Dance clubs and schools want a small walking humanoid robot that pupils build from a kit, set routines for, repair and dress up. It has 17 servo-driven axes. One is a bare driven shaft at the head, for a class's own mask or pointer. The robot works indoors on table tops, under a gamepad or a USB lead. Pupils steady it by the head, tie light props to its hands and change the battery between lessons.

We sell about 1,000 kits a year through specialist dealers, who stock spares and 6.6 V packs and chargers. Works cost should stay under €300, so that a dealer can sell the kit near €650. We have a small metal and assembly shop with milling, turning, welding and a press brake. Local firms do moulding, casting, laser cutting, stamping, finishing and electronics, and the rest comes from catalogues.

| Need | Target or limit |
|---|---|
| Height; width with arms down | 400 mm; 250 mm |
| Mass, ready to walk | 2.2 kg |
| Quarter turn of a joint, unloaded | 0.3 s |
| Torque that the frame stands at elbow, hip roll and knee | 1.47 N m |
| Movement | arm 135° out, leg 50° out, knee bent 90° |
| Balance | 5 s on either leg, other knee raised |
| Prop at a hand | 50 g |
| Push at the top of the head | 25 N, no lasting bend |
| Steady walking | 12 min at 6.6 V, 62 W |
| Servo channels left free | 10 |
| Battery change | no tools |
| Repair of a limb servo | screwdriver and cutters |

---

## What the routines ask

The hardest moment is standing on one leg. I expect 1.95 kg with the battery. About 1.55 kg of it hangs beyond the standing hip, with its centre some 40 mm inward: 1.55 × 9.81 × 0.04 = 0.61 N m. A micro servo of about 0.2 N m can't hold that.

I take a metal-geared servo of 40 × 20 × 40.5 mm and 64 g for the limbs, and one with lugs and the same mass and ratings for the head. Each gives 1.47 N m at stall and 375°/s at 6 V, so a quarter turn takes 0.24 s. I count a third of stall, 0.49 N m, as steady torque. Seventeen servos weigh 1,088 g, so the frame must be light.

## Main choices

| Choice | Taken | Alternative, and why it loses |
|---|---|---|
| Axes | 5 per leg, 3 per arm, 1 head | 6 per leg and 2 per arm: a hip turning axis adds about a servo's 40.5 mm to a 350 mm robot, and dancing loses the elbows |
| Joint | fork on both ends of the servo | bracket on the output alone: the shaft takes every sideways moment |
| Sheet | 1.5 mm aluminium, about 0.4 kg | 1 mm steel weighs 1.95 times as much: about 2.3 kg in all, over the limit |
| Forming | folded sheet | moulded links: a mould for each shape, at only 1,000 kits a year |

## One joint, used fourteen times

In these joints the servo has a driven disc on one face and a free disc on a spigot opposite. A U-shaped yoke slides over both and takes three M3 screws a side. Its cheeks are 54 mm apart between their middles, so a sideways moment of 1.47 N m becomes a couple of 27 N.

The yoke is 52.5 mm wide inside. The free disc floats 0.5 mm each way, which takes up scatter from bending. The web's outer face lies 22 mm from the axis. That leaves 20.5 mm inside, where the servo's lead bends out to about 19 mm.

A second U, the servo holder, grips the case from its long end. Yoke and holder share one bolt pattern, so they join web to web. Thigh and shin are each 22 + 36.5 = 58.5 mm long.

Two shoulder yokes also bolt by their webs to the shoulder pitch discs. Those two joints have no second support.

## A torso set by the servos

Two flat plates clamp the hip roll servos, whose 40.5 mm depth sets the gap. The servos lie tail to tail with 2.5 mm between them, which puts the hip axes 62.5 mm apart.

The shoulder pitch servos lie between the same plates, in folded channels. This keeps the width down to 225 mm over the elbows. The battery fills the space between hips and shoulders and leaves by the open left flank. The board stands on the back plate. A stepped chest plate covers the front.

The head servo is held by its lower lug on a 2.5 mm bracket. A 25 N push at its top puts 25 × 55 = 1,380 N mm on the bracket's screw row, or 85 MPa. In 1.5 mm sheet it would be 235 MPa, above the yield of about 190 MPa.

## Hips, feet and hands

The hip pitch servo lies flat under its own holder, 15 mm below the web. The ordinary holder would put it 36.5 mm below and make each leg 21.5 mm longer.

Each foot reaches 27.5 mm inward. A leg's three pitch yokes each sit 1.5 mm further out, which leaves 16.5 mm between the feet with the legs straight. The foot reaches 49 mm outward and is 128 mm long. Two tabs folded out of its middle hold the ankle servo. The hand is a bent plate with windows through which a prop can be tied.

## Torque, axis by axis

Link masses are estimates. Every axis has 0.49 N m steady and 1.47 N m peak.

| Axis | Steady case taken | Needs |
|---|---|---|
| Shoulder pitch, roll | arm level, 50 g prop at 155 mm | 0.16 N m |
| Elbow | hand and prop level | 0.05 N m |
| Hip roll | upright on one leg | 0.61 N m |
| Hip pitch | straight leg held forward: 0.29 kg at 108 mm | 0.31 N m |
| Knee | squat at 100° on two legs: 0.75 kg at 45 mm | 0.33 N m |
| Ankle pitch, roll | on one foot | 0.49 N m lets the weight wander 25 mm |
| Head | a light mask | little |

Hip roll is over its steady torque. With a knee raised, the routines therefore lean the torso about 17° over the standing leg, which should bring it to roughly 0.34 N m.

## Pieces and processes

The cost aim settles this table. Only two shapes are numerous enough for a die, and they make up 22 of the 36 sheet pieces.

| Piece | Per robot | Material | Process |
|---|---|---|---|
| Yoke | 14 | aluminium 5052-H32 | progressive die |
| Servo holder | 8 | same | progressive die, holes beside bends drilled after |
| Front and back plates | 1 each | same | laser, flat |
| Shoulder mount, hip holder, foot | 4, 2, 2 | same | laser, brake |
| Hand, chest plate | 2, 1 | same | laser, brake, holes beside bends drilled after |
| Head mount | 1 | same, 2.5 mm | laser, brake |
| Servo board | 1 | FR4, four layers | etched and soldered |

5052 folds at an inside radius of one thickness. All sheet is tumbled, which takes off sharp edges, and anodised. Servos, discs, battery, connectors, fuses and screws are bought.

## Power and leads

A two-cell LiFePO4 pack gives 6.6 V, 2.2 Ah and up to 50 A through its protection board. Walking takes 62 W, so it lasts 2.2 × 6.6 / 62 = 0.23 h, or 14 minutes. All servos stalled draw 17 × 2.2 = 37.4 A. I split them over two rails with a 20 A fuse each; the fuller one carries 19.8 A.

The board has two keyed headers of 16 channels. On each side, seven limb leads pass one tie on the back plate, which takes their pull off the plugs. Along the limbs they hang free, with slack for the furthest pose.

## Building and repair

1. Centre each limb servo and fit its discs. The shoulder pitch servos get their one disc after their mounts.
2. Bolt brackets web to web while a driver still reaches the screws.
3. Slide the servos in. Chain each leg from the foot up.
4. Fix shoulders, hips and head to the back plate, then close the front. Clinch nuts serve where no spanner reaches.
5. Fit chest, board and battery. Hang the limbs, plug in the leads and tie them.

To change a knee servo, take out six fork screws and six case screws, cut the tie and pull the plug.

## Against the brief

| Target | Verdict |
|---|---|
| Height, width | met: about 350 mm with legs straight, 225 mm |
| Mass | met by estimate: 1.95 kg. I had budgeted 1.65 kg without battery; the pieces add up to 1.80 kg |
| Quarter turn | met: 0.24 s at 6 V |
| 1.47 N m on the frame | missed by a simple sum, and to be tested: only one disc drives, so half the yoke's web takes the whole twist. Across its spare holes that is 3 × 1,470 / (15 × 1.5²) = 131 MPa, over the shear yield of about 110. The yoke must lose those holes or get thicker sheet before the test |
| Movement | met: 150°, 60° and 100° |
| One leg | to be tested; an upright stance exceeds the steady torque |
| 50 g prop | met: 0.16 N m at the shoulder; it must be tied on |
| Head push | to be tested: the bracket holds, but one plastic lug carries the servo, and the 1.5 mm back plate takes the bending; the stress in both must be worked out first |
| Walking time | 14 min worked out, on a pack run flat; the 62 W is to be tested. 12 min takes 85% of the charge, so the reserve at cut-off must fit in the rest |
| Free channels | met: 15, but the rails have little current to spare at full stall |
| Battery change | met with the left arm raised: strap, plug and a grommet that slides out |
| Repair | those tools free the servo, but a new one is centred with a servo tester: missed until a free channel of the board can do that |
| Gamepad, USB lead | not shown: the board in the model still lacks its controller, USB socket, receiver header and rail fuses, which must be placed |
| Works cost | not costed, so the parts list must be priced before release; two dies, one kind of servo for all limbs and repeated brackets serve it |

Some weak spots remain. The robot sags when power goes, as the servos have no brake. It has no tilt sensor. Loose leads can snag, and some loop up to 80 mm behind the back plate. These points stay open: the limbs need clips that keep the leads close, and the one-leg test must show whether a sensor is needed.

A joint can also pinch a finger. At the yoke's web, 22 mm from the axis, a stalled servo presses with 1.47 / 0.022 = 67 N. A guard or a torque limit has yet to be designed.

## Over the table's edge, and shorted leads

A robot that sags or is caught by a lead can drop 1.95 kg on a pupil's foot. The kit needs a fence for the table's edge that stops it even as it topples. That need is missed so far: the fence's height and its hold on the table must be worked out and tested, and it adds to the works cost.

A snagged lead can also chafe and short, and the rail's fuse alone would let 20 A through a lead meant for 2.2 A, enough to burn it. Each of the 32 channels therefore has a resettable fuse of its own on the underside of the board. It holds 2.5 A, just over the stall current, and trips at 5 A. At 5 A a lead's core of 0.2 mm² copper gives off 5² × 0.086 = 2.2 W a metre and warms by some 30 K, which its insulation stands.

The model that follows has no fence yet, and that holds up its release.

design.py (build123d, millimetres) builds the pieces and their assembly, and ends with product, the parts list, where each made piece names the folder of its shop programs. Its other words: bodies: what moves as one, the first standing still; joins: how the copies of a body hold; joints: a tree, each at 0 in the pose drawn; flexible: thin and springy; cables: drawn only; order: each copy with the way it comes from, and how far; show: about six seconds of the product at work; yearly: how many are made in a year; spec: the ratings, loads, sizes and flows of such a product; drives: what moves each axis; tools: tool points with their payload; balances: it walks, flies, swims or balances. Part 1 of 2:

FILE: design.py
"""17-servo biped humanoid: folded aluminium brackets on double-shaft servos, with a 32-channel board on its back."""

import math
from collections import defaultdict

from build123d import *


# Sheet and holes
T = 1.5  # all brackets but the head mount
BEND_R = 1.5  # inside their bends
M2, M3 = 2, 3
PITCH = {M2: 0.4, M3: 0.5}
M2_HOLE, M3_HOLE = 2.4, 3.2
M3_WIDE, M3_COARSE = 3.4, 3.6  # where bends lie between the holes of one pattern; where its nuts are fixed as well
PAN_HEAD = {M2: (4, 1.6), M3: (5.6, 2.4)}  # ISO 7045
SCREW_COLLAR = (7.5, 0.7)  # DIN 967 M3
NUT_AF, NUT_H, LOCK_NUT_H, WASHER = 5.5, 2.4, 4, (7, 0.5)
CLINCH_HOLE, CLINCH_SHANK, CLINCH_BODY = 4.2, 0.9, (6.3, 1.5)  # self-clinching M3 nut, wherever no spanner reaches
SPARE_HOLE = 2.5
RELIEF, RELIEF_R = 2, 1.5  # beside a flange that ends within the blank

# Limb servo: z is its axis, the horn sits at +z, the lead leaves at +x
SERVO_L, SERVO_W, SERVO_H = 40, 20, 40.5
SERVO_NOSE = 10  # from the axis to the nearer end
FACE = SERVO_H / 2
SERVO_CORNER, SERVO_EDGE = 1.5, 0.6  # the edge chamfer leads the case into its holder
SEAMS, LABEL_SEAT = (8, -9.5), (30, 15, 0.2)
GEAR_COVER, COLLAR = (15, 1.3), (11, 2.5)  # diameter, height over the face
BOSS = (10, 1)  # at the back, under the idler's spigot
LEAD_Z, SLEEVE, SLEEVE_TAPER = -11.5, (3, 6, 3.5), 8
FIX_X, FIX_STEP, FIX_DEPTH = -20, 7.25, 6  # the case's screw holes lie on a square grid
ROW_FIX = [(FIX_X, -FIX_STEP), (FIX_X, FIX_STEP)]
NEAR_FIX = [(FIX_X + FIX_STEP, y) for _, y in ROW_FIX]
FAR_FIX = [(FIX_X - FIX_STEP, y) for _, y in ROW_FIX]
END_FIX = [(FIX_X - FIX_STEP, 0)]
FRONT_FIX = ROW_FIX + END_FIX
BACK_FIX = FRONT_FIX + NEAR_FIX + FAR_FIX
CASE_SCREW_INSET, CASE_SCREW_WELL, CASE_SCREW_HEAD = 2.4, (3.2, 1.2), (2.8, 1)
SERVO_STALL, SERVO_RATED, SERVO_SPEED = 1.47, 0.49, 375
SERVO_OHMS = 3  # stalled: 2 A at 6 V

# Standard 25-tooth servo spline
TEETH, SPLINE_D, SPLINE_ROOT = 25, 5.9, 5.4
SPLINE_GRIP, SPLINE_LEAD = 0.02, 0.3  # the horn is a push fit, so much tight on the diameter; lead-in of shaft and socket
SHAFT_L, SHAFT_SUNK, SHAFT_THREAD = 3.5, 3, 5.5  # above the collar, within the case, M3 depth

# Horn and idler disc, as sold with the servo; the edge chamfer leads the yoke on
DISC_D, DISC_CIRCLE, DISC_EDGE = 20, 14, 0.6
HORN_T, HORN_H, HORN_HUB, HORN_FLOOR = 3, 4.5, 9, 1.5
HORN_FACE = FACE + COLLAR[1] + SHAFT_L + HORN_FLOOR
IDLER_T, IDLER_BORE, IDLER_RELIEF = 3, 6, 1  # the relief clears the holder
IDLER_PLAY, IDLER_FLOAT = 0.1, 0.5  # on its spigot: on the diameter, and each way along it, which takes up the yoke's width
IDLER_FACE = FACE + BOSS[1] + IDLER_FLOAT + IDLER_T
SPIGOT_END, SPIGOT_THREAD = IDLER_FACE + IDLER_FLOAT, 7.5  # its screw only keeps the disc on

# Yoke and holders: the web's outer face is z = 0
STRAP_W = 20
YOKE_SPAN = HORN_FACE + IDLER_FACE
YOKE_SHIFT = (HORN_FACE - IDLER_FACE) / 2
YOKE_H, YOKE_CORNER = 22, 6  # web to axis; legs of the slanted corners
FORK_W, FORK_PAST, FORK_R = 8.2, 4.5, 2.5
WEB_CENTRE_HOLE, WEB_SPARES = 6, (29, 10)
HOLDER_H, HOLDER_R, HOLDER_WINDOW = 36.5, 2, 8  # web to axis
HOLDER_ROOT_HOLE = 4.5
HOLDER_PLAY = 0.4  # of the servo between the cheeks of a holder or foot, until their screws draw them in
CHEEK_Y = FACE + HOLDER_PLAY / 2 + T  # a cheek's outer face
HIP_DROP, HIP_AHEAD = 15, 10  # from the middle of the hip holder's web to the pitch axis
HIP_TAIL = 14  # its cheeks reach back so far
DISC_ROOM = DISC_D / 2  # radius kept free for the idler disc

# Hand
HAND_OUT, HAND_W, HAND_TIP_W = 11.5, 37, 20  # the widths carry the elbow's stall torque
PALM_L, FINGER_L, FINGER_BEND = 31, 31, 22
HAND_WINDOW = (7, 24, 21, 7)  # from and to, off the knuckle; width at each end

# Foot: x runs outward from the roll axis
ANKLE_H = 15
FOOT_IN, FOOT_OUT, FOOT_L = 27.5, 49, 128
FOOT_TOE, FOOT_SIDE = 33, 76  # where the clipped corners begin
FOOT_R = 4
FOOT_RIM, FOOT_RIM_L = 6.5, 92
FOOT_WINDOW = (-18, 39)
TAB_BASE, TAB_TOP, TAB_KNEE, TAB_H = (-14, 35.5), (-11, 30.5), 6.5, 18
TOE_WINDOW_Y = (35, 55)
TOE_WINDOWS = ((-13, 1), (13, 31.5))
TOE_WINDOW_CLIP = 22.5

# Torso: x from the middle, z from the hip roll axes
HIP_X, SHOULDER_X, SHOULDER_Z = 31.25, 48, 100
PLATE_Y = FACE + T
PELVIS_W, PELVIS_LOW, PELVIS_CUT, PELVIS_R = 37.5, -11.5, 10.3, 8
WAIST_X, FLANK = 33.5, 29  # the flank leans out by this angle
PLATE_X, PLATE_TOP = 68, 110
PLATE_NECK = ((31.5, 102), (18, 95))
PLATE_WINDOW = ((3, 51.5), (39, 65.5), (3, 30.5))
NECK_HOLES = (6.6, 73.3, 80.7)  # x, lower and upper row
MOUNT_FLANGE, MOUNT_HOLE, MOUNT_PITCH, MOUNT_BORE = 15, 9, 30, 16  # shoulder mount
MOUNT_Z = SHOULDER_Z + SERVO_NOSE - SERVO_L / 2

# Chest
CHEST_GAP = 3  # spacer
CHEST_LOW, CHEST_TOP, CHEST_X = 13, 112, 72.5
CHEST_FLAT, CHEST_STEP, CHEST_SLOPE = 41, 7, 30
CHEST_WAIST, CHEST_FLANK, CHEST_R = 30.5, 31, 10
WING_LOW, WING_FOLD = 69, 8
CHEST_NECK = ((33, 101), (14, 90.5))
CHEST_WINDOW = (17, 9.5, 75.5)  # width, height, z
CHEST_SLOTS = ((22.5, 8.5, 16.5, 53), (15, 7.5, 15.5, 40), (20, 8, 15, 27.5))  # width, height, x, z
CHEST_SPARES = ((7.7, 19), (58, 101))
CHEST_SCREW = (57, 66.5)

# Head servo, standard size: z = 0 is the underside of its lugs
HEAD_Z, HEAD_Y = 118.5, -8
HEAD_UP, HEAD_DOWN = 10, 26.5
LUG_L, LUG_W, LUG_T, LUG_HOLES, LUG_HOLE, LUG_SLOT = 54.5, 18.5, 2.5, (49.5, 10), 4.6, 2.6
HEAD_COLLAR = (14, 1.6)
HEAD_LABEL_SEAT, HEAD_LABEL_X = (13, 17), -22
HEAD_LEAD_Z = 4 - HEAD_DOWN
LUG_Z = HEAD_Z + SERVO_NOSE - SERVO_L / 2 - LUG_HOLES[0] / 2
HEAD_MOUNT_W, HEAD_MOUNT_WEB, HEAD_MOUNT_END = 24, 70, (4, 5)  # width, height of its web, front and back flange past their holes
HEAD_MOUNT_T = 2.5  # its sheet, and the radius inside its bends

# Servo board and supply
BOARD_W, BOARD_L, BOARD_T, BOARD_R = 47, 80, 1.6, 3
BOARD_HOLES, BOARD_Z, STANDOFF_L = (34, 50), 52.5, 8  # the board's origin is the middle of its holes and headers
BOARD_UP = 6  # from there to the middle of its outline
PIN_PITCH, PIN, PIN_HOLE, PIN_OUT, PIN_TAIL = 2.54, 0.64, 1, 6, 3  # 0.1 inch servo headers
BANK_X, BANK_CHANNELS = 17.5, 16
PLUG, PLUG_KEY, PLUG_GRIP = (7.9, 2.5, 14), 0.6, 0.01
SHROUD_WALL, SHROUD_PLAY, SHROUD_DEPTH = 0.9, 0.1, 6.5  # round the header's pins
INLET_AT, INLET_PITCH, INLET_HOLE = (-14.5, 37.2), 7.2, 2.7  # between the tails of the angled XT60 socket, whose mouth looks over the board's edge
INLET_SIZE, INLET_KEY, INLET_WALL, INLET_DEPTH = (15.5, 8.1), 2.5, 0.9, 8
INLET_MOUTH, INLET_BACK, INLET_PIN, INLET_TAIL = 16.35, 1.85, 3.5, 2.4  # ahead of its tails, behind them; diameters
INLET_TABS, INLET_TAB_SLOT = (6, 13.5), (1.7, 0.6)  # its two solder tabs: ahead of the tails, apart
BATTERY_PLUG_H = 8.2  # beyond the socket
USB_Y, USB_PEGS, USB_PEG_HOLE = -28.5, 4.4, 1  # mini-B socket
CHANNEL_FUSE = (4.5, 3.2, 1)  # size 1812, one for each channel, under the board between the tails of the headers
FUSES_AT = [((column - 1.5) * 6, (2 * row + 1 - BANK_CHANNELS / 2) * PIN_PITCH) for column in range(4) for row in range(BANK_CHANNELS // 2)]
BATTERY, BATTERY_Z, BATTERY_R = (66, 32, 37), 13, 2  # it hangs clear of the hip servos
PAD, PADS = (10, 8.4, 3), ((9, 19), (26, 44.5))  # rubber pads keep it off the screw heads, and from slipping
BELT_W, BELT_T, BELT_Z = 10, 1, 37
SLOT_PLAY = 1  # of the strap and the ties in the back plate
GROMMET_AT, GROMMET_HOLE, GROMMET_BORE, GROMMET_FLANGE = (45, 48), 12, 8, (16, 2)  # it stays on the pack's lead
GROMMET_MOUTH = 10  # of the keyhole through which it leaves with the pack
CORE, SUPPLY_CORE = 1.3, 4  # one core of a servo lead, and of the pack's
TIE_AT, TIE_W, TIE_T, TIE_HEAD = (29, 24), 2.5, 1, (5, 4.7, 3.6)
TIED = ("hip pitch", "hip roll", "elbow", "shoulder roll", "knee", "ankle pitch", "ankle roll")  # the leads in each tie, from the plate outward
BUNDLE = (3 * CORE, len(TIED) * CORE)

ARM_OUT, ELBOW_IN = 3.5, 20
LEG_OUT, THIGH_BACK, KNEE_BENT, TOES_UP = 4.5, 4, 11, 8

ON_BASE = (Align.CENTER, Align.CENTER, Align.MIN)


def tan(degrees):
    return math.tan(math.radians(degrees))


def both_sides(points):
    return [(side * x, y) for x, y in points for side in (1, -1)]


def symmetric(half):
    """A whole outline from the corners of its right half."""
    return [*half, *[(-x, *rest) for x, *rest in reversed(half)]]


def toe_and_heel(half):
    """A whole outline from the corners of its half at +y."""
    return [*half, *[(x, -y, *rest) for x, y, *rest in reversed(half)]]


def outline(*corners):
    """A face through corners (x, y) or (x, y, radius)."""
    with BuildSketch(mode=Mode.PRIVATE) as shape:
        Polygon(*[corner[:2] for corner in corners], align=None)
        for x, y, radius in (corner for corner in corners if len(corner) == 3):
            fillet(shape.vertices().sort_by_distance((x, y, 0))[0], radius)
    face = shape.sketch.face()
    return face if face.normal_at().Z > 0 else -face


def folded(*corners, thick=T, radius=BEND_R):
    """The section of bent sheet whose middle runs through the corners."""
    with BuildSketch(mode=Mode.PRIVATE) as section:
        with BuildLine():
            FilletPolyline(*corners, radius=radius + thick / 2)
        trace(line_width=thick)
    return section.sketch


def spline(grip=0):
    """Corners of the 25-tooth spline's section."""
    return [tuple(Vector(((SPLINE_D, SPLINE_ROOT)[k % 2] - grip) / 2, 0).rotate(Axis.Z, 180 * k / TEETH))[:2] for k in range(2 * TEETH)]


DISC_HOLES = [(DISC_CIRCLE / 2, 0), (0, DISC_CIRCLE / 2), (0, -DISC_CIRCLE / 2), (-DISC_CIRCLE / 2, 0)]
WEB_BOLTS = [tuple(Vector(hole).rotate(Axis.Z, 45))[:2] for hole in DISC_HOLES]
MOUNT_BOLTS = [(SHOULDER_X + way * (PLATE_Y - MOUNT_HOLE), MOUNT_Z + up * MOUNT_PITCH / 2) for way in (1, -1) for up in (1, -1)]
BOARD_BOLTS = [(x * BOARD_HOLES[0] / 2, y * BOARD_HOLES[1] / 2) for x in (1, -1) for y in (1, -1)]


def web_holes():
    """The hole pattern that all webs share; its bolts match the horn."""
    with BuildSketch(mode=Mode.PRIVATE) as holes:
        Circle(WEB_CENTRE_HOLE / 2)
        with Locations(*WEB_BOLTS):
            Circle(M3_HOLE / 2)
        with GridLocations(*WEB_SPARES, 2, 2):
            Circle(SPARE_HOLE / 2)
    return holes.sketch


# ---------------------------------------------------------------- made pieces


def make_yoke():
    x, top = (YOKE_SPAN + T) / 2, YOKE_H + FORK_PAST
    with BuildPart() as yoke:
        extrude(Plane.XZ * folded(*symmetric([(x, top), (x, T / 2 + YOKE_CORNER), (x - YOKE_CORNER, T / 2)])), STRAP_W / 2, both=True)
        with BuildSketch(Plane.YZ):
            add(outline(*symmetric([(STRAP_W / 2, 0), (STRAP_W / 2, top, FORK_R), (FORK_W / 2, top, FORK_R), (FORK_W / 2, YOKE_H)])))
            with Locations((0, YOKE_H)):
                Circle(FORK_W / 2, mode=Mode.SUBTRACT)
                with PolarLocations(DISC_CIRCLE / 2, 3, 180, 180, endpoint=True):
                    Circle(M3_HOLE / 2, mode=Mode.SUBTRACT)
                with PolarLocations(DISC_CIRCLE / 2, 2, 225, 90, endpoint=True):
                    Circle(SPARE_HOLE / 2, mode=Mode.SUBTRACT)
        extrude(amount=x + T, both=True, mode=Mode.INTERSECT)
        extrude(web_holes(), T, mode=Mode.SUBTRACT)
    return yoke.part


def make_servo_holder():
    x, top = CHEEK_Y - T / 2, HOLDER_H - DISC_ROOM
    with BuildPart() as holder:
        extrude(Plane.XZ * folded(*symmetric([(x, top), (x, T / 2)])), STRAP_W / 2, both=True)
        fillet(holder.edges().filter_by(Axis.X).group_by(Axis.Z)[-1], HOLDER_R)
        with BuildSketch(Plane.YZ):
            with Locations((0, HOLDER_H + FIX_X)):
                Circle(HOLDER_WINDOW / 2)
                with GridLocations(FIX_STEP, FIX_STEP, 3, 3):
                    Circle(M2_HOLE / 2)
            with Locations(*both_sides([(FIX_STEP, HOLDER_ROOT_HOLE)])):
                Circle(M2_HOLE / 2)
        extrude(amount=x + T, both=True, mode=Mode.SUBTRACT)
        extrude(web_holes(), T, mode=Mode.SUBTRACT)
    return holder.part


def make_hip_holder():
    """Holds the hip pitch servo by its side; +x is forward."""
    y, low, root = CHEEK_Y - T / 2, HIP_DROP + SERVO_W / 2, 2 * T + BEND_R
    front, lip = HIP_AHEAD - DISC_ROOM, HIP_DROP - DISC_ROOM
    with BuildPart() as holder:
        extrude(Plane.YZ * folded(*symmetric([(y, low), (y, T / 2)])), HIP_TAIL, both=True)
        with BuildSketch(Plane.XZ):
            add(outline((STRAP_W / 2, 0), (STRAP_W / 2, lip, 1), (front, lip, DISC_ROOM - 2), (front, low, HOLDER_R), (-HIP_TAIL, low, HOLDER_R),
                        (-HIP_TAIL, root, HOLDER_R), (-STRAP_W / 2, root, 1), (-STRAP_W / 2, 0)))
            with Locations((HIP_AHEAD, HIP_DROP)), Locations(*ROW_FIX, *NEAR_FIX):
                Circle(M2_HOLE / 2, mode=Mode.SUBTRACT)
        extrude(amount=y + T, both=True, mode=Mode.INTERSECT)
        extrude(Rot(0, 0, 90) * web_holes(), T, mode=Mode.SUBTRACT)
    return holder.part


HAND_TIP = Vector(HAND_OUT - T / 2, 0, PALM_L) + Vector(0, 0, FINGER_L).rotate(Axis.Y, -FINGER_BEND)


def make_hand():
    x = HAND_OUT - T / 2
    finger = Plane((x, 0, PALM_L), x_dir=Vector(0, 0, 1).rotate(Axis.Y, -FINGER_BEND), z_dir=Vector(-1, 0, 0).rotate(Axis.Y, -FINGER_BEND))
    palm = Plane((x, 0, PALM_L), x_dir=(0, 0, -1), z_dir=(1, 0, 0))
    near, far, wide, narrow = HAND_WINDOW
    with BuildPart() as hand:
        extrude(Plane.XZ * folded((-STRAP_W / 2, T / 2), (x, T / 2), (x, PALM_L), (HAND_TIP.X, HAND_TIP.Z)), HAND_W / 2, both=True)
        fillet(hand.edges().filter_by(Axis.Z).group_by(Axis.X)[0], HOLDER_R)
        for side in (1, -1):  # the finger tapers
            taper = outline((near / 2, side * HAND_W / 2), (FINGER_L, side * HAND_TIP_W / 2), (FINGER_L, side * HAND_W), (near / 2, side * HAND_W))
            extrude(finger * taper, T, both=True, mode=Mode.SUBTRACT)
        fillet([hand.edges().sort_by_distance(HAND_TIP + (0, side * HAND_TIP_W / 2, 0))[0] for side in (1, -1)], HOLDER_R)
        window = outline(*toe_and_heel([(near, wide / 2, 2.5), (far, narrow / 2, 2)]))
        for plane in (palm, finger):
            extrude(plane * window, T, both=True, mode=Mode.SUBTRACT)
        with Locations(*WEB_BOLTS):
            Cylinder(M3_HOLE / 2, T, align=ON_BASE, mode=Mode.SUBTRACT)
    return hand.part


def make_foot():
    """Alike at toe and heel, so one piece serves both legs."""
    end, rim, rim_root, sill = FOOT_L / 2, FOOT_RIM_L / 2, T + BEND_R - FOOT_IN, CHEEK_Y + BEND_R
    (inner, outer), (left, right) = FOOT_WINDOW, TAB_BASE
    (near, far), ((a, b), (c, d)) = TOE_WINDOW_Y, TOE_WINDOWS
    with BuildPart() as foot:
        with BuildSketch():
            add(outline(*toe_and_heel([(FOOT_OUT, FOOT_SIDE / 2, FOOT_R), (FOOT_TOE, end, FOOT_R), (rim_root, end, FOOT_R)])))
            add(outline(*toe_and_heel([(outer, sill + RELIEF, RELIEF_R), (right, sill + RELIEF, RELIEF_R), (right, sill), (left, sill), (left, sill + RELIEF, RELIEF_R), (inner, sill + RELIEF, RELIEF_R)])),
                mode=Mode.SUBTRACT)
            for way in (1, -1):
                add(outline((a, way * near, 2), (b, way * near, 2), (b, way * far, 2), (a, way * far, 2)), mode=Mode.SUBTRACT)
                add(outline((c, way * near, 2), (d, way * near, 2), (d, way * (near + 4), 2), (TOE_WINDOW_CLIP, way * far, 2), (c, way * far, 2)), mode=Mode.SUBTRACT)
        extrude(amount=T)
        extrude(Plane.XZ * folded((T / 2 - FOOT_IN, FOOT_RIM), (T / 2 - FOOT_IN, T / 2), (rim_root + 1, T / 2)), rim, both=True)
        with BuildPart():  # the servo's two tabs, folded up out of the middle window
            for way in (1, -1):
                y = way * (CHEEK_Y - T / 2)
                extrude(Plane.YZ.offset(left) * folded((y, TAB_H), (y, T / 2), (way * (sill + 1), T / 2)), right - left, dir=(1, 0, 0))
            with BuildSketch(Plane.XZ):
                add(outline((right, 0), (right, TAB_KNEE, 2), (TAB_TOP[1], ANKLE_H - 1, 2), (TAB_TOP[1], TAB_H, 1), (DISC_ROOM, TAB_H, 1), (DISC_ROOM, ANKLE_H),
                            (0, ANKLE_H), (0, ANKLE_H - 2), (TAB_TOP[0], ANKLE_H - 2, 1), (left, TAB_KNEE, 2), (left, 0)))
                with Locations((0, ANKLE_H)):
                    Circle(DISC_ROOM, mode=Mode.SUBTRACT)
                    with Locations(*[(-x, y) for x, y in END_FIX + [ROW_FIX[0], NEAR_FIX[0], FAR_FIX[0]]]):
                        Circle(M2_HOLE / 2, mode=Mode.SUBTRACT)
            extrude(amount=end, both=True, mode=Mode.INTERSECT)
    return foot.part


def torso_outline():
    """What the front and the back plate share; y is the height over the hip roll axes."""
    (neck_x, neck_z), floor = PLATE_NECK
    x, lower, upper = NECK_HOLES
    with BuildSketch(mode=Mode.PRIVATE) as shape:
        add(outline(*symmetric([(PELVIS_W / 2, PELVIS_LOW, 2), (PELVIS_W / 2, PELVIS_CUT, PELVIS_R), (WAIST_X, PELVIS_CUT, 1), (PLATE_X, PELVIS_CUT + (PLATE_X - WAIST_X) / tan(FLANK), 2),
                                (PLATE_X, PLATE_TOP, 2), (neck_x, PLATE_TOP, 1), (neck_x, neck_z, 2), (*floor, 2)])))
        for side in (1, -1):
            add(outline(*[(side * x_, z, 1.5) for x_, z in PLATE_WINDOW]), mode=Mode.SUBTRACT)
        with Locations(*both_sides([(HIP_X + u, v) for u, v in FRONT_FIX + FAR_FIX])):
            Circle(M2_HOLE / 2, mode=Mode.SUBTRACT)
        with Locations(*both_sides([(x, lower), (x, upper)]), (0, lower), *[(u, BOARD_Z + v) for u, v in BOARD_BOLTS]):
            Circle(M3_HOLE / 2, mode=Mode.SUBTRACT)
        with Locations(*both_sides(MOUNT_BOLTS)):
            Circle(M3_COARSE / 2, mode=Mode.SUBTRACT)
    return shape.sketch


def make_torso_plate():
    """The front one, with the nuts for the chest."""
    with BuildPart() as plate:
        with BuildSketch():
            add(torso_outline())
            with Locations(*both_sides([CHEST_SCREW])):
                Circle(CLINCH_HOLE / 2, mode=Mode.SUBTRACT)
        extrude(amount=T)
    return plate.part


def make_back_plate():
    """Seen from behind: slots for the pack's strap and the ties, and a keyhole in the flank for the pack's lead."""
    (x, z), belt_slot, tie_slot = GROMMET_AT, BELT_T + SLOT_PLAY, TIE_T + SLOT_PLAY
    with BuildPart() as plate:
        with BuildSketch() as shape:
            add(torso_outline())
            with Locations(Location((-x, z, 0), 180 + FLANK)):
                Circle(GROMMET_HOLE / 2, mode=Mode.SUBTRACT)
                Rectangle(2 * GROMMET_HOLE, GROMMET_MOUTH, align=(Align.MIN, Align.CENTER), mode=Mode.SUBTRACT)
            fillet(shape.vertices().sort_by_distance((-x, z, 0))[:4], 1)
            with Locations(*both_sides([((BATTERY[0] + belt_slot) / 2, BELT_Z)])):
                RectangleRounded(belt_slot, BELT_W + 2 * SLOT_PLAY, 0.75, mode=Mode.SUBTRACT)
            with Locations(*both_sides([TIE_AT])), GridLocations(BUNDLE[0] + tie_slot, 1, 2, 1):
                RectangleRounded(tie_slot, TIE_W + 2 * SLOT_PLAY, 0.75, mode=Mode.SUBTRACT)
        extrude(amount=T)
    return plate.part


def make_shoulder_mount():
    """A channel on each face of the shoulder servo, between the torso plates."""
    y, middle = FACE - T / 2, SERVO_NOSE - SERVO_L / 2
    with BuildPart() as mount:
        extrude(Plane.YZ.offset(middle) * folded(*symmetric([(y, MOUNT_FLANGE), (y, T / 2)])), SERVO_L / 2, both=True)
        fillet(mount.edges().filter_by(Axis.Y).group_by(Axis.Z)[-1], HOLDER_R)
        with BuildSketch():
            Circle(MOUNT_BORE / 2)
            with Locations(*FRONT_FIX):
                Circle(M2_HOLE / 2)
        extrude(amount=T, mode=Mode.SUBTRACT)
        with BuildSketch(Plane.XZ):
            with Locations((middle, MOUNT_HOLE)), GridLocations(MOUNT_PITCH, 1, 2, 1):
                Circle(CLINCH_HOLE / 2)
        extrude(amount=FACE, both=True, mode=Mode.SUBTRACT)
    return mount.part


def make_head_mount():
    """A channel from the back plate to the head servo's lower lug."""
    thick = HEAD_MOUNT_T
    front, back = HEAD_Y + thick / 2, FACE - thick / 2
    lug, neck = LUG_Z - HEAD_MOUNT_WEB, NECK_HOLES[2] - HEAD_MOUNT_WEB
    with BuildPart() as mount:
        extrude(Plane.YZ * folded((front, lug + HEAD_MOUNT_END[0]), (front, 0), (back, 0), (back, neck + HEAD_MOUNT_END[1]), thick=thick, radius=thick), HEAD_MOUNT_W / 2, both=True)
        ends = mount.edges().filter_by(Axis.Y).group_by(Axis.Z)
        fillet(ends[-2] + ends[-1], HOLDER_R)
        for y, d, hole in ((front, M3_HOLE, (LUG_HOLES[1] / 2, lug)), (back, CLINCH_HOLE, (NECK_HOLES[0], neck))):
            with BuildSketch(Plane.XZ.offset(-y)), Locations(*both_sides([hole])):
                Circle(d / 2)
            extrude(amount=thick, both=True, mode=Mode.SUBTRACT)
    return mount.part


def make_chest_plate():
    """y = 0 is the back of its wings; z is the height over the hip roll axes."""
    wing, edge = -T / 2, CHEST_X - T / 2
    half = [(CHEST_FLAT, wing - CHEST_STEP), (CHEST_FLAT + CHEST_STEP / tan(CHEST_SLOPE), wing), (edge, wing), (edge, WING_FOLD - T)]
    (neck_x, neck_z), floor = CHEST_NECK
    with BuildLine() as middle:
        FilletPolyline((0, half[0][1]), *half[:3], radius=BEND_R + T / 2)
    run, flank = 0, []  # the flank is one straight cut in the blank, which crosses two bends
    for stretch in middle.edges().sort_by(Axis.X)[:-1]:
        run += stretch.length
        at = max(0, 1, key=lambda end: (stretch @ end).X)
        flank.append((stretch @ at, (stretch % at) * (1 if at else -1), CHEST_LOW + (run - CHEST_WAIST) / tan(CHEST_FLANK)))
    flank.append((flank[-1][0] + ((WING_LOW - flank[-1][2]) * tan(CHEST_FLANK), 0, 0), Vector(1, 0, 0), WING_LOW))
    (first, _, start), (last, _, _) = flank[0], flank[-1]
    with BuildPart() as chest:
        extrude(folded(*symmetric(half[::-1])), CHEST_TOP, dir=(0, 0, 1))
        with BuildSketch(Plane.XZ):
            add(outline(*symmetric([(CHEST_WAIST, CHEST_LOW, CHEST_R), (first.X, start), (last.X, start), (last.X, WING_LOW), (CHEST_X, WING_LOW), (CHEST_X, CHEST_TOP),
                                    (neck_x, CHEST_TOP, 2), (neck_x, neck_z, 2), (*floor, 2)])))
            with Locations((0, CHEST_WINDOW[2])):
                RectangleRounded(*CHEST_WINDOW[:2], 0.8, mode=Mode.SUBTRACT)
            for width, height, x, z in CHEST_SLOTS:
                with Locations(*both_sides([(x, z)])):
                    RectangleRounded(width, height, 2, mode=Mode.SUBTRACT)
            with Locations(*both_sides([*CHEST_SPARES, CHEST_SCREW])):
                Circle(M3_WIDE / 2, mode=Mode.SUBTRACT)
        extrude(amount=CHEST_X, both=True, mode=Mode.INTERSECT)
        for side in (1, -1):
            cuts = [Plane((side * at.X, at.Y, z - CHEST_TOP / 2), x_dir=(0, 0, 1), z_dir=(side * way.X, way.Y, 0)) * outline(*toe_and_heel([(-CHEST_TOP / 2, T), (CHEST_TOP / 2, T)]))
                    for at, way, z in flank]
            loft(cuts, ruled=True, mode=Mode.SUBTRACT)
    return chest.part


def make_servo_board():
    with BuildPart() as board:
        with BuildSketch():
            with Locations((0, BOARD_UP)):
                RectangleRounded(BOARD_W, BOARD_L, BOARD_R)
            with Locations(*BOARD_BOLTS):
                Circle(M3_HOLE / 2, mode=Mode.SUBTRACT)
            with Locations(*both_sides([(BANK_X, 0)])), GridLocations(PIN_PITCH, PIN_PITCH, 3, BANK_CHANNELS):
                Circle(PIN_HOLE / 2, mode=Mode.SUBTRACT)
            with Locations(INLET_AT):
                with GridLocations(1, INLET_PITCH, 1, 2):
                    Circle(INLET_HOLE / 2, mode=Mode.SUBTRACT)
                with Locations((-INLET_TABS[0], 0)), GridLocations(1, INLET_TABS[1], 1, 2):
                    SlotOverall(*INLET_TAB_SLOT, mode=Mode.SUBTRACT)
            with Locations(*both_sides([(USB_PEGS / 2, USB_Y)])):
                Circle(USB_PEG_HOLE / 2, mode=Mode.SUBTRACT)
        extrude(amount=BOARD_T)
    return board.part


# ---------------------------------------------------------------- bought pieces


def seam(height):
    """The groove between two parts of a servo's case."""
    with BuildSketch(Plane.XY.offset(height), mode=Mode.PRIVATE) as groove:
        with Locations((SERVO_NOSE - SERVO_L / 2, 0)):
            Rectangle(SERVO_L + 1, SERVO_W + 1)
            RectangleRounded(SERVO_L - 0.4, SERVO_W - 0.4, SERVO_CORNER, mode=Mode.SUBTRACT)
    return groove.sketch


def lead_sleeve(height):
    """The rubber sleeve at a servo's lead; it is one with the case."""
    with BuildPart(mode=Mode.PRIVATE) as sleeve:
        with BuildSketch(Plane.YZ.offset(SERVO_NOSE)), Locations((0, height)):
            RectangleRounded(*SLEEVE[1:], 1)
        extrude(amount=SLEEVE[0], taper=SLEEVE_TAPER)
    return sleeve.part


def make_servo_case():
    middle = SERVO_NOSE - SERVO_L / 2
    with BuildPart() as case:
        with BuildSketch(), Locations((middle, 0)):
            RectangleRounded(SERVO_L, SERVO_W, SERVO_CORNER)
        extrude(amount=FACE, both=True)
        chamfer(case.edges().group_by(Axis.Z)[0] + case.edges().group_by(Axis.Z)[-1], SERVO_EDGE)
        for height in SEAMS:
            extrude(seam(height), 0.25, mode=Mode.SUBTRACT)
        with BuildSketch(Plane.XZ.offset(SERVO_W / 2), Plane.XZ.offset(-SERVO_W / 2)), Locations((middle, sum(SEAMS) / 2)):
            RectangleRounded(*LABEL_SEAT[:2], 1)
        extrude(amount=LABEL_SEAT[2], both=True, mode=Mode.SUBTRACT)
        with Locations(Plane.XY.offset(FACE)):
            for d, height in (GEAR_COVER, COLLAR):
                Cylinder(d / 2, height, align=ON_BASE)
            with Locations((0, 0, COLLAR[1])):
                Hole(SPLINE_D / 2 + 0.05, SHAFT_SUNK)
            with Locations(*FRONT_FIX):
                Hole(M2 / 2, FIX_DEPTH)
            with Locations((middle, 0)), GridLocations(SERVO_L - 2 * CASE_SCREW_INSET, SERVO_W - 2 * CASE_SCREW_INSET, 2, 2):
                (well, sunk), (head, high) = CASE_SCREW_WELL, CASE_SCREW_HEAD  # the four screws that close the case
                Hole(well / 2, sunk)
                with Locations((0, 0, -sunk)):
                    Cylinder(head / 2, high, align=ON_BASE)
                for turn in (0, 90):
                    Box(0.6 * head, 0.15 * head, 1.5 * sunk, rotation=(0, 0, turn), mode=Mode.SUBTRACT)
        with Locations(Plane(origin=(0, 0, -FACE), x_dir=(1, 0, 0), z_dir=(0, 0, -1))):
            Cylinder(BOSS[0] / 2, BOSS[1], align=ON_BASE)
            Cylinder((IDLER_BORE - IDLER_PLAY) / 2, SPIGOT_END - FACE, align=ON_BASE)
            chamfer(case.edges().sort_by(Axis.Z)[0], SPLINE_LEAD)
            with Locations((0, 0, SPIGOT_END - FACE)):
                Hole(M3 / 2, SPIGOT_THREAD)
            with Locations(*BACK_FIX):
                Hole(M2 / 2, FIX_DEPTH)
        add(lead_sleeve(LEAD_Z))
    return case.part


def make_head_servo_case():
    middle = SERVO_NOSE - SERVO_L / 2
    with BuildPart() as case:
        with BuildSketch(Plane.XY.offset(-HEAD_DOWN)), Locations((middle, 0)):
            RectangleRounded(SERVO_L, SERVO_W, SERVO_CORNER)
        extrude(amount=HEAD_DOWN + HEAD_UP)
        chamfer(case.edges().group_by(Axis.Z)[0] + case.edges().group_by(Axis.Z)[-1], SERVO_EDGE)
        for height in (-2, HEAD_LEAD_Z + 2):
            extrude(seam(height), 0.25, mode=Mode.SUBTRACT)
        with BuildSketch(), Locations((middle, 0)):
            RectangleRounded(LUG_L, LUG_W, 2)
            with GridLocations(*LUG_HOLES, 2, 2):
                Circle(LUG_HOLE / 2, mode=Mode.SUBTRACT)
            with GridLocations(LUG_L, LUG_HOLES[1], 2, 2):
                Rectangle(LUG_HOLE, LUG_SLOT, mode=Mode.SUBTRACT)
        extrude(amount=LUG_T)
        with BuildSketch(Plane.XZ), Locations((middle, LUG_T)):  # a rib on each lug
            Polygon(*symmetric([(LUG_L / 2 - 1, 0), (SERVO_L / 2, 2)]), align=None)
        extrude(amount=0.7, both=True)
        with Locations((0, 0, HEAD_UP)):
            Cylinder(HEAD_COLLAR[0] / 2, HEAD_COLLAR[1], align=ON_BASE)
            Cylinder(COLLAR[0] / 2, COLLAR[1], align=ON_BASE)
            with Locations((-HEAD_COLLAR[0] / 2, 0)):
                Box(HEAD_COLLAR[0], SERVO_W - 4, 0.8, align=ON_BASE)  # step over the gears
            with Locations((0, 0, COLLAR[1])):
                Hole(SPLINE_D / 2 + 0.05, SHAFT_SUNK)
        with BuildSketch(Plane.XY.offset(HEAD_UP)), Locations((HEAD_LABEL_X, 0)):
            RectangleRounded(*HEAD_LABEL_SEAT, 1)
        extrude(amount=-LABEL_SEAT[2], mode=Mode.SUBTRACT)
        add(lead_sleeve(HEAD_LEAD_Z))
    return case.part


def make_servo_output():
    """z = 0 is the top of the case's collar."""
    with BuildPart() as output:
        with BuildSketch():
            Circle(SPLINE_D / 2)
        extrude(amount=-SHAFT_SUNK)
        with BuildSketch():
            Polygon(*spline(), align=None)
        extrude(amount=SHAFT_L)
        with BuildSketch(Plane.XZ):
            tip = SPLINE_D / 2 - SPLINE_LEAD
            Polygon((tip, SHAFT_L), (tip + 1, SHAFT_L), (tip + 1, SHAFT_L - 1), align=None)
        revolve(axis=Axis.Z, mode=Mode.SUBTRACT)
        with Locations((0, 0, SHAFT_L)):
            Hole(M3 / 2, SHAFT_THREAD)
    return output.part


def make_horn():
    """Splined to the floor of its socket; z = 0 is the face that the yoke lies on."""
    mouth = SPLINE_ROOT / 2 + SPLINE_LEAD
    with BuildPart() as horn:
        with BuildSketch(Plane.XZ) as section:
            Polygon((M3_HOLE / 2, 0), (DISC_D / 2, 0), (DISC_D / 2, -HORN_T), (HORN_HUB / 2, -HORN_T), (HORN_HUB / 2, -HORN_H), (mouth, -HORN_H),
                    (M3_HOLE / 2, mouth - M3_HOLE / 2 - HORN_H), align=None)
            chamfer(section.vertices().group_by(Axis.X)[-1], DISC_EDGE)
        revolve(axis=Axis.Z)
        with BuildSketch(Plane.XY.offset(-HORN_H)):
            Polygon(*spline(SPLINE_GRIP), align=None)
        extrude(amount=HORN_H - HORN_FLOOR, mode=Mode.SUBTRACT)
        with Locations(*DISC_HOLES):
            Hole(M3 / 2)
    return horn.part


def make_idler_disc():
    """z = 0 is the face that the yoke lies on."""
    with BuildPart() as disc:
        with BuildSketch(Plane.XZ) as section:
            Polygon((IDLER_BORE / 2, 0), (DISC_D / 2, 0), (DISC_D / 2, -IDLER_T), (IDLER_BORE / 2, -IDLER_T), align=None)
            for corner, size in (((DISC_D / 2, 0), DISC_EDGE), ((IDLER_BORE / 2, -IDLER_T), SPLINE_LEAD), ((DISC_D / 2, -IDLER_T), IDLER_RELIEF)):
                chamfer(section.vertices().sort_by_distance(corner)[0], size)
        revolve(axis=Axis.Z)
        with Locations(*DISC_HOLES):
            Hole(M3 / 2)
    return disc.part


def make_screw(d, length, collar=None):
    """ISO 7045 pan head with a cross recess; DIN 967 has a collar as well."""
    head, high = PAN_HEAD[d]
    with BuildPart() as screw:
        Cylinder(head / 2, high, align=ON_BASE)
        fillet(screw.edges().sort_by(Axis.Z)[-1], high / 2)
        if collar:
            Cylinder(collar[0] / 2, collar[1], align=ON_BASE)
        with Locations((0, 0, -length)):
            Cylinder(d / 2, length, align=ON_BASE)
        with Locations((0, 0, high)):
            for turn in (0, 90):
                Box(0.55 * head, 0.13 * head, 1.2 * high, rotation=(0, 0, turn), mode=Mode.SUBTRACT)
    return screw.part


def make_hexagon(height):
    """M3 nut or standoff, with its corners turned off."""
    with BuildPart() as nut:
        Cylinder(0.59 * NUT_AF, height, align=ON_BASE)
        chamfer(nut.edges().filter_by(GeomType.CIRCLE), 0.08 * NUT_AF)
        with BuildSketch():
            RegularPolygon(NUT_AF / 2, 6, major_radius=False)
        extrude(amount=height, mode=Mode.INTERSECT)
        Hole(M3 / 2)
    return nut.part


def make_lock_nut():
    with BuildPart() as nut:
        add(make_hexagon(NUT_H))
        with Locations((0, 0, NUT_H)):
            Cylinder(2.6, LOCK_NUT_H - NUT_H, align=ON_BASE)
        fillet(nut.edges().sort_by(Axis.Z)[-1], 0.5)
        Hole(M3 / 2)
    return nut.part


def make_clinch_nut():
    """z = 0 is the sheet's face."""
    with BuildPart() as nut:
        Cylinder(CLINCH_BODY[0] / 2, CLINCH_BODY[1], align=ON_BASE)
        with Locations((0, 0, -CLINCH_SHANK)):
            Cylinder(CLINCH_HOLE / 2, CLINCH_SHANK, align=ON_BASE)
        Hole(M3 / 2)
    return nut.part


def make_sleeve(d, length):
    """M3 washer or plain spacer."""
    with BuildPart() as sleeve:
        Cylinder(d / 2, length, align=ON_BASE)
        Hole(M3_HOLE / 2)
    return sleeve.part


def header_pins():
    with BuildSketch(mode=Mode.PRIVATE) as pins, GridLocations(PIN_PITCH, PIN_PITCH, 3, BANK_CHANNELS):
        Rectangle(PIN, PIN)
    return pins.sketch


def make_header():
    """Ribs in its shroud fill the chamfers of each plug, which so goes in one way only; z = 0 is the board's top."""
    x, y = PLUG[0] / 2 + SHROUD_PLAY, BANK_CHANNELS * PIN_PITCH / 2 + SHROUD_PLAY
    with BuildPart() as header:
        Box(2 * (x + SHROUD_WALL), 2 * (y + SHROUD_WALL), PIN_PITCH + SHROUD_DEPTH, align=ON_BASE)
        with Locations((0, 0, PIN_PITCH)):
            Box(2 * x, 2 * y, SHROUD_DEPTH, align=ON_BASE, mode=Mode.SUBTRACT)
        chamfer(header.faces().sort_by(Axis.Z)[-1].inner_wires()[0].edges(), 0.4)
        with BuildSketch(Plane.XY.offset(PIN_PITCH)), Locations((0, PIN_PITCH / 2)), GridLocations(1, PIN_PITCH, 1, BANK_CHANNELS):
            for side in (1, -1):
                add(outline((side * x, 0), (side * (x - PLUG_KEY), 0), (side * x, -PLUG_KEY)))
        extrude(amount=PIN_OUT)
        extrude(Pos(0, 0, -PIN_TAIL) * header_pins(), PIN_TAIL + PIN_PITCH + PIN_OUT)
    return header.part


def make_channel_fuse():
    """z = 0 is its soldered face."""
    with BuildPart() as fuse:
        Box(*CHANNEL_FUSE, align=ON_BASE)
    return fuse.part


def make_plug():
    with BuildPart() as plug:
        Box(*PLUG, align=ON_BASE)
        chamfer(plug.edges().filter_by(Axis.Z).group_by(Axis.Y)[-1], PLUG_KEY)
        with BuildSketch(), GridLocations(PIN_PITCH, 1, 3, 1):
            Rectangle(PIN - PLUG_GRIP, PIN)
        extrude(amount=PIN_OUT + 1, mode=Mode.SUBTRACT)
    return plug.part


def keyed(inset=0):
    """The XT60 section: square at plus, chamfered at minus."""
    x, y = (size / 2 - inset for size in INLET_SIZE)
    key = INLET_KEY - inset * (1 - tan(22.5))
    return outline(*toe_and_heel([(x, y - key), (x - key, y), (-x, y, 0.3)]))


def make_battery_socket():
    """z = 0 is its mouth; it lies on the board with its side at -y."""
    board = Plane((0, -INLET_SIZE[1] / 2, -INLET_MOUTH), x_dir=(1, 0, 0), z_dir=(0, -1, 0))
    with BuildPart() as socket:
        extrude(keyed(), -INLET_MOUTH - INLET_BACK)
        extrude(keyed(INLET_WALL), -INLET_DEPTH, mode=Mode.SUBTRACT)
        with Locations((0, 0, -INLET_DEPTH)), GridLocations(INLET_PITCH, 1, 2, 1):
            Cylinder(INLET_PIN / 2, INLET_DEPTH - 1, align=ON_BASE)
        with BuildSketch(board.offset(-INLET_KEY)):
            with GridLocations(INLET_PITCH, 1, 2, 1):
                Circle(INLET_TAIL / 2)
            with Locations((0, INLET_TABS[0])), GridLocations(INLET_TABS[1], 1, 2, 1):
                Rectangle(INLET_TAB_SLOT[1] - 0.2, INLET_TAB_SLOT[0] - 0.5)
        extrude(amount=INLET_KEY + PIN_TAIL)
    return socket.part


def make_battery_plug():
    """z = 0 is the socket's mouth."""
    with BuildPart() as plug:
        extrude(keyed(), BATTERY_PLUG_H)
        extrude(keyed(INLET_WALL + 0.1), 0.5 - INLET_DEPTH)
        with BuildSketch(), GridLocations(INLET_PITCH, 1, 2, 1):
            Circle((INLET_PIN - PLUG_GRIP) / 2)
        extrude(amount=-INLET_DEPTH, mode=Mode.SUBTRACT)
    return plug.part


def make_battery():
    with BuildPart() as battery:
        Box(*BATTERY, align=ON_BASE)
        fillet(battery.edges().filter_by(Axis.Z), BATTERY_R)
    return battery.part


def make_battery_strap():
    """Round the pack, its pads and the back plate; its overlap is left out."""
    x, y, back = BATTERY[0] / 2, BATTERY[1] / 2, PAD[2] + T
    with BuildPart() as strap:
        with BuildSketch():
            add(outline(*symmetric([(x + BELT_T, -y - BELT_T, BATTERY_R + BELT_T), (x + BELT_T, y + back + BELT_T, BELT_T)])))
            add(outline(*symmetric([(x, -y, BATTERY_R), (x, y + back)])), mode=Mode.SUBTRACT)
        extrude(amount=BELT_W / 2, both=True)
    return strap.part


def make_battery_pad():
    """z = 0 is its adhesive face."""
    with BuildPart() as pad, Locations(Rot(180, 0, 0)):
        Cone(PAD[0] / 2, PAD[1] / 2, PAD[2], align=ON_BASE)
    return pad.part


def make_grommet():
    """z = 0 is the plate's outer face."""
    d, thick = GROMMET_FLANGE
    with BuildPart() as grommet:
        with Locations((0, 0, 0), (0, 0, -T - thick)):
            Cylinder(d / 2, thick, align=ON_BASE)
        fillet(grommet.edges().filter_by(GeomType.CIRCLE), 0.4 * thick)
        with Locations((0, 0, -T)):
            Cylinder(GROMMET_HOLE / 2, T, align=ON_BASE)
        Hole(GROMMET_BORE / 2)
    return grommet.part


def make_cable_tie():
    """Round a stack of flat leads and the bar between two slots; z = 0 is the plate's outer face."""
    wide, high = BUNDLE
    with BuildPart() as tie:
        with BuildSketch(Plane.XZ), Locations((0, (high - T) / 2)):
            RectangleRounded(wide + 2 * TIE_T, high + T + 2 * TIE_T, TIE_T)
            Rectangle(wide, high + T, mode=Mode.SUBTRACT)
        extrude(amount=TIE_W / 2, both=True)
        with Locations((wide / 2, 0, high - TIE_HEAD[0] / 2)):
            Box(*TIE_HEAD[::-1], align=(Align.MIN, Align.CENTER, Align.CENTER))
    return tie.part


# ---------------------------------------------------------------- where the pieces sit
# Limbs are laid out on the side at +x. Their pieces are symmetric about their own y = 0, so the other side takes the same ones.

X, Y, Z = Vector(1, 0, 0), Vector(0, 1, 0), Vector(0, 0, 1)


def frame(origin, x, z):
    return Plane(origin, x_dir=x, z_dir=z).location


def sided(place, side):
    plane = Plane(place)
    return frame(*[(side * v.X, v.Y, v.Z) for v in (plane.origin, plane.x_dir, plane.z_dir)])


def yoke_seat(angle):
    """A yoke on its servo, with its web at that angle from the lead's end."""
    return Rot(0, 0, angle) * frame((YOKE_H, 0, YOKE_SHIFT), Z, -X)


HOLDER_SEAT = frame((-HOLDER_H, 0, 0), Z, X)  # on its servo
FOOT_SEAT = frame((0, ANKLE_H, 0), -X, -Y)
WEB_TO_WEB = frame((0, 0, 0), X, -Z)
CROSSED = frame((0, 0, 0), -Y, -Z)
ANKLE_ROLL = math.degrees(math.atan(tan(LEG_OUT) * math.cos(math.radians(THIGH_BACK + KNEE_BENT - TOES_UP))))  # lays the sole level


def limb_frames(torso):
    """The place of each servo and bracket of one arm and one leg."""
    f = {"torso": torso}
    f["shoulder pitch"] = torso * frame((SHOULDER_X, 0, SHOULDER_Z), Z, X)
    f["shoulder yoke"] = f["shoulder pitch"] * frame((0, 0, HORN_FACE), Y, Z)
    f["shoulder roll"] = f["shoulder yoke"] * yoke_seat(90 - ARM_OUT).inverse()
    f["arm holder"] = f["shoulder roll"] * HOLDER_SEAT
    f["elbow holder"] = f["arm holder"] * WEB_TO_WEB
    f["elbow"] = f["elbow holder"] * HOLDER_SEAT.inverse()
    f["hand yoke"] = f["elbow"] * yoke_seat(-ELBOW_IN)
    f["hand"] = f["hand yoke"] * frame((0, 0, 0), Y, -Z)
    f["hip roll"] = torso * frame((HIP_X, 0, 0), X, -Y)
    f["hip yoke"] = f["hip roll"] * yoke_seat(LEG_OUT - 90)
    f["hip holder"] = f["hip yoke"] * WEB_TO_WEB
    f["hip pitch"] = f["hip holder"] * frame((HIP_AHEAD, 0, HIP_DROP), X, -Y)
    f["thigh yoke"] = f["hip pitch"] * yoke_seat(90 + THIGH_BACK)
    f["thigh holder"] = f["thigh yoke"] * WEB_TO_WEB
    f["knee"] = f["thigh holder"] * HOLDER_SEAT.inverse()
    f["shin yoke"] = f["knee"] * yoke_seat(KNEE_BENT)
    f["shin holder"] = f["shin yoke"] * WEB_TO_WEB
    f["ankle pitch"] = f["shin holder"] * HOLDER_SEAT.inverse()
    f["ankle yoke"] = f["ankle pitch"] * yoke_seat(-TOES_UP)
    f["foot yoke"] = f["ankle yoke"] * CROSSED
    f["ankle roll"] = f["foot yoke"] * yoke_seat(ANKLE_ROLL - 90).inverse()
    f["foot"] = f["ankle roll"] * FOOT_SEAT
    return f


def standing():
    """The torso's place when both soles lie on the floor."""
    sole = Plane(limb_frames(Location())["foot"])
    return Pos(0, 0, -sole.origin.dot(sole.z_dir)) * Rot(math.degrees(math.atan2(sole.z_dir.Y, sole.z_dir.Z)), 0, 0)


TORSO = standing()
F = limb_frames(TORSO)
BOARD = TORSO * frame((0, PLATE_Y + STANDOFF_L, BOARD_Z), -X, Y)
INLET = BOARD * Pos(*INLET_AT, BOARD_T) * frame((-INLET_MOUTH, 0, INLET_SIZE[1] / 2), -Y, -X)
HEAD = TORSO * frame((0, HEAD_Y, HEAD_Z), Z, -Y)
PACK_Y = FACE - PAD[2] - BATTERY[1] / 2

places, bodies = defaultdict(list), defaultdict(list)
joins, joints, drives = [], [], []

class Side:
    """Sets copies down on one side of the robot, and writes the steps that put them there."""

    def __init__(self, sign):
        self.sign, self.word = sign, "left" if sign > 0 else "right"

    def link(self, name):
        return name if name in ("torso", "head") else f"{self.word} {name}"

    def point(self, place, at=(0, 0, 0)):
        v = (place * Pos(*at)).position
        return [self.sign * v.X, v.Y, v.Z]

    def way(self, place, along):
        return [b - a for a, b in zip(self.point(place), self.point(place, along))]

    def put(self, piece, place, link):
        places[piece].append(sided(place, self.sign))
        bodies[self.link(link)].append(f"{piece}-{len(places[piece])}")
        return bodies[self.link(link)][-1]

    def step(self, copies, place, along, travel):
        return {"put": copies, "from": self.way(place, along), "travel": travel}

    def group(self, name, steps, place=None, along=Z, travel=0):
        """Built aside, then brought in; with no way given it is the first of its steps."""
        put = [f"@{self.word} {name}"]
        return [{"group": put[0][1:], "steps": steps}, self.step(put, place, along, travel) if place else {"put": put}]

    def screws(self, piece, seat, holes, link):
        """Screws whose heads bear on z = 0 of seat."""
        return self.step([self.put(piece, seat * Pos(*hole), link) for hole in holes], seat, Z, 12)

    def bolts(self, seat, holes, link, screw="Screw M3x6", nut="Nut", grip=2 * T):
        """Screws and their nuts."""
        under = seat * Pos(0, 0, -grip) * WEB_TO_WEB
        return [self.screws(screw, seat, holes, link), self.step([self.put(nut, under * Pos(x, -y), link) for x, y in holes], under, Z, 6)]

    def clinch_nuts(self, sheet, seat, holes):
        """Pressed into a sheet of the torso, whose face is z = 0 of seat."""
        nuts = [self.put("Clinch nut", seat * Pos(*hole), "torso") for hole in holes]
        joins.extend([nut, sheet, "press"] for nut in nuts)
        return self.step(nuts, seat, Z, 4)

    def case_screws(self, servo, link, front, back, seat=PLATE_Y):
        return [self.screws("Screw M2x6", servo * Pos(0, 0, seat), front, link),
                self.screws("Screw M2x6", servo * WEB_TO_WEB * Pos(0, 0, seat), [(x, -y) for x, y in back], link)]

    def fork_screws(self, yoke, link):
        """Three screws through each cheek."""
        return [self.screws("Screw M3x5", yoke * frame((way * (YOKE_SPAN / 2 + T), 0, YOKE_H), -Z, X * way), DISC_HOLES[:3], link) for way in (1, -1)]

    def axis(self, name, servo, parts, on, moves, turns, limits, posed=0):
        """A driven hinge; turns says which way about the servo's z counts as positive, and limits count from the straight stance."""
        name = self.link(name)
        joints.append({"name": name, "type": "hinge", "on": self.link(on), "moves": self.link(moves), "at": self.point(servo),
                       "axis": self.way(servo, Z * turns * self.sign), "range": [limit - posed for limit in limits], **({"after": AFTER[name]} if name in AFTER else {})})
        drives.append({"joint": name, "by": parts, "rated": SERVO_RATED, "peak": SERVO_STALL, "speed": SERVO_SPEED})

    def servo(self, name, yoke=None):
        """A limb servo with its horn; with its yoke given, its idler too.
        A servo tester holds it at mid pulse while the horn goes on: 25 teeth and 4 holes give steps of 3.6 degrees, and the channel's offset takes the rest."""
        on, moves, holds_case, *motion = AXES[name]
        place, (case, turning) = F[name], ((on, moves) if holds_case else (moves, on))
        clocked = F[yoke] * frame((-YOKE_SHIFT, 0, YOKE_H), -Z, X) if yoke else place * Rot(0, 0, 45)
        parts = [self.put("Servo case", place, case), self.put("Servo output", clocked * Pos(0, 0, FACE + COLLAR[1]), turning)]
        self.axis(name, place, parts, on, moves, *motion)
        face, back = clocked * Pos(0, 0, HORN_FACE), place * WEB_TO_WEB * Pos(0, 0, SPIGOT_END)
        horn = self.put("Horn", face, turning)
        joins.append([horn, parts[1], "press"])
        steps = [{"put": parts}, self.step([horn], face, Z, 8), self.screws("Horn screw", face, [(0, 0)], turning)]
        if yoke:
            disc = self.put("Idler disc", clocked * WEB_TO_WEB * Pos(0, 0, IDLER_FACE), turning)
            steps += [self.step([disc], back, Z, 6), self.screws("Idler screw", back, [(0, 0)], case)]
        return steps

    def held_servo(self, name, yoke, holder, link, back=NEAR_FIX + FAR_FIX):
        """A servo slid into its holder and screwed fast."""
        return self.group(f"{name} servo", self.servo(name, yoke), F[holder], Z, 35) + self.case_screws(F[name], link, ROW_FIX, back, CHEEK_Y)

    def pair(self, link, first, second, heads_in_first=True, **hardware):
        """Two brackets, each (piece, frame), bolted web to web."""
        a, b = (self.put(piece, F[name], link) for piece, name in (first, second))
        seat = F[(first if heads_in_first else second)[1]] * Pos(0, 0, T)
        return [{"put": [a]}, self.step([b], F[second[1]], Z, 10), *self.bolts(seat, WEB_BOLTS, link, **hardware)]

    def leg(self):
        locked = dict(heads_in_first=False, screw="Screw M3x8", nut="Lock nut")
        low = [END_FIX[0], ROW_FIX[1]]
        steps = self.group("foot", [{"put": [self.put("Foot", F["foot"], "foot")]}, *self.group("ankle roll servo", self.servo("ankle roll", "foot yoke"), F["foot"], Z, 25),
                                    *self.case_screws(F["ankle roll"], "foot", low, low + [NEAR_FIX[1], FAR_FIX[1]], CHEEK_Y)])
        steps += self.group("ankle", self.pair("ankle", ("Yoke", "ankle yoke"), ("Yoke", "foot yoke")), F["foot yoke"], -Z, 25) + [*self.fork_screws(F["foot yoke"], "ankle")]
        for link, servo, below in (("shin", "ankle pitch", "ankle"), ("thigh", "knee", "shin")):
            parts = self.pair(link, ("Yoke", f"{link} yoke"), ("Servo holder", f"{link} holder"), **locked) + self.held_servo(servo, f"{below} yoke", f"{link} holder", link)
            steps += self.group(link, parts, F[f"{below} yoke"], Z, 25) + self.fork_screws(F[f"{below} yoke"], below)
        parts = self.pair("hip", ("Yoke", "hip yoke"), ("Hip holder", "hip holder")) + self.held_servo("hip pitch", "thigh yoke", "hip holder", "hip", ROW_FIX + NEAR_FIX)
        steps += self.group("hip", parts, F["thigh yoke"], Z, 25) + self.fork_screws(F["thigh yoke"], "thigh")
        return self.group("leg", steps, F["hip yoke"], -Z, 25) + self.fork_screws(F["hip yoke"], "hip")

    def arm(self):
        steps = self.pair("upper arm", ("Servo holder", "arm holder"), ("Servo holder", "elbow holder"))
        steps += self.held_servo("shoulder roll", "shoulder yoke", "arm holder", "upper arm") + self.held_servo("elbow", "hand yoke", "elbow holder", "upper arm")
        steps += self.group("hand", self.pair("hand", ("Yoke", "hand yoke"), ("Hand", "hand")), F["hand yoke"], -Z, 25) + self.fork_screws(F["hand yoke"], "hand")
        yoke = F["shoulder yoke"]
        return [self.step([self.put("Yoke", yoke, "shoulder")], yoke, Z, 10), self.screws("Screw M3x5", yoke * Pos(0, 0, T), WEB_BOLTS, "shoulder"),
                *self.group("arm", steps, yoke, Z, 25), *self.fork_screws(yoke, "shoulder")]

    def mount_screws(self, y):
        """Through the torso plate at y = -1 (front) or 1 (back) into the shoulder mounts."""
        return self.screws("Screw M3x6", TORSO * frame((0, y * PLATE_Y, 0), X * -y, Y * y), [(-y * x, z) for x, z in MOUNT_BOLTS], "torso")

    def shoulder_mount(self, servo, way):
        """With its four nuts, on the servo's face at z = 1 (the horn's) or -1."""
        place = servo * frame((0, 0, way * PLATE_Y), X, Z * -way)
        mount, holes = self.put("Shoulder mount", place, "torso"), both_sides([(MOUNT_PITCH / 2, 0)])
        nuts = [self.clinch_nuts(mount, place * frame((SERVO_NOSE - SERVO_L / 2, y * (FACE - T), MOUNT_HOLE), X, Y * -y), holes) for y in (1, -1)]
        return self.group(f"{'outer' if way > 0 else 'inner'} shoulder mount", [{"put": [mount]}, *nuts], servo, Z * way, 20)

    def torso_servos(self):
        """The shoulder and hip servos on the back plate; gives these steps, and the screws that wait for the front plate."""
        servo = F["shoulder pitch"]
        unit, *horn = self.servo("shoulder pitch")
        mounts = self.shoulder_mount(servo, 1) + self.shoulder_mount(servo, -1)
        steps = self.group("shoulder", [unit, *mounts, *self.case_screws(servo, "torso", FRONT_FIX, FRONT_FIX), *horn], TORSO, -Y, 20) + [self.mount_screws(1)]
        steps += self.group("hip roll servo", self.servo("hip roll", "hip yoke"), TORSO, -Z, 30)
        front, back = self.case_screws(F["hip roll"], "torso", FRONT_FIX, FRONT_FIX)
        return steps + [back], [front, self.mount_screws(-1)]


# Each axis: the link it sits on, the link it moves, whether the first holds the case, its positive way, its limits, its angle in this pose.
# The thigh's yoke meets the hip servo's tail at 31 degrees back, and the ankle's upper yoke meets the foot servo at 28 out: both ranges lie to the other side.
AXES = {
    "shoulder pitch": ("torso", "shoulder", True, -1, (-90, 90)),
    "shoulder roll": ("shoulder", "upper arm", False, 1, (-10, 150), ARM_OUT),
    "elbow": ("upper arm", "hand", True, -1, (-90, 90), ELBOW_IN),
    "hip roll": ("torso", "hip", True, 1, (-10, 60), LEG_OUT),
    "hip pitch": ("hip", "thigh", True, -1, (-28, 95), -THIGH_BACK),
    "knee": ("thigh", "shin", True, 1, (0, 100), KNEE_BENT),
    "ankle pitch": ("shin", "ankle", True, -1, (-60, 60), TOES_UP),
    "ankle roll": ("ankle", "foot", False, -1, (-26, 34), LEG_OUT),
}
LEFT, RIGHT = SIDES = Side(1), Side(-1)
# A hanging hand lies beside the hip: the arm is raised before it goes all the way in. A leg swings fully in only while the other swings out.
AFTER = {side.link(name): {side.link(first): 70} for side in SIDES for name, first in (("elbow", "shoulder roll"), ("shoulder roll", "shoulder pitch"))}


def bank(sign):
    """The header of that side; the two are turned to each other, with their pulse pins inside."""
    return BOARD * Pos(-sign * BANK_X, 0, BOARD_T) * Rot(0, 0, 90 - 90 * sign)


def channel(sign, row):
    """The seat of a plug on the header of that side; row 0 is the lowest."""
    return bank(sign) * Pos(0, sign * (row - (BANK_CHANNELS - 1) / 2) * PIN_PITCH, PIN_PITCH)


ROWS = {name: row for row, name in enumerate((*TIED, "shoulder pitch", "head"), BANK_CHANNELS - len(TIED) - 2)}
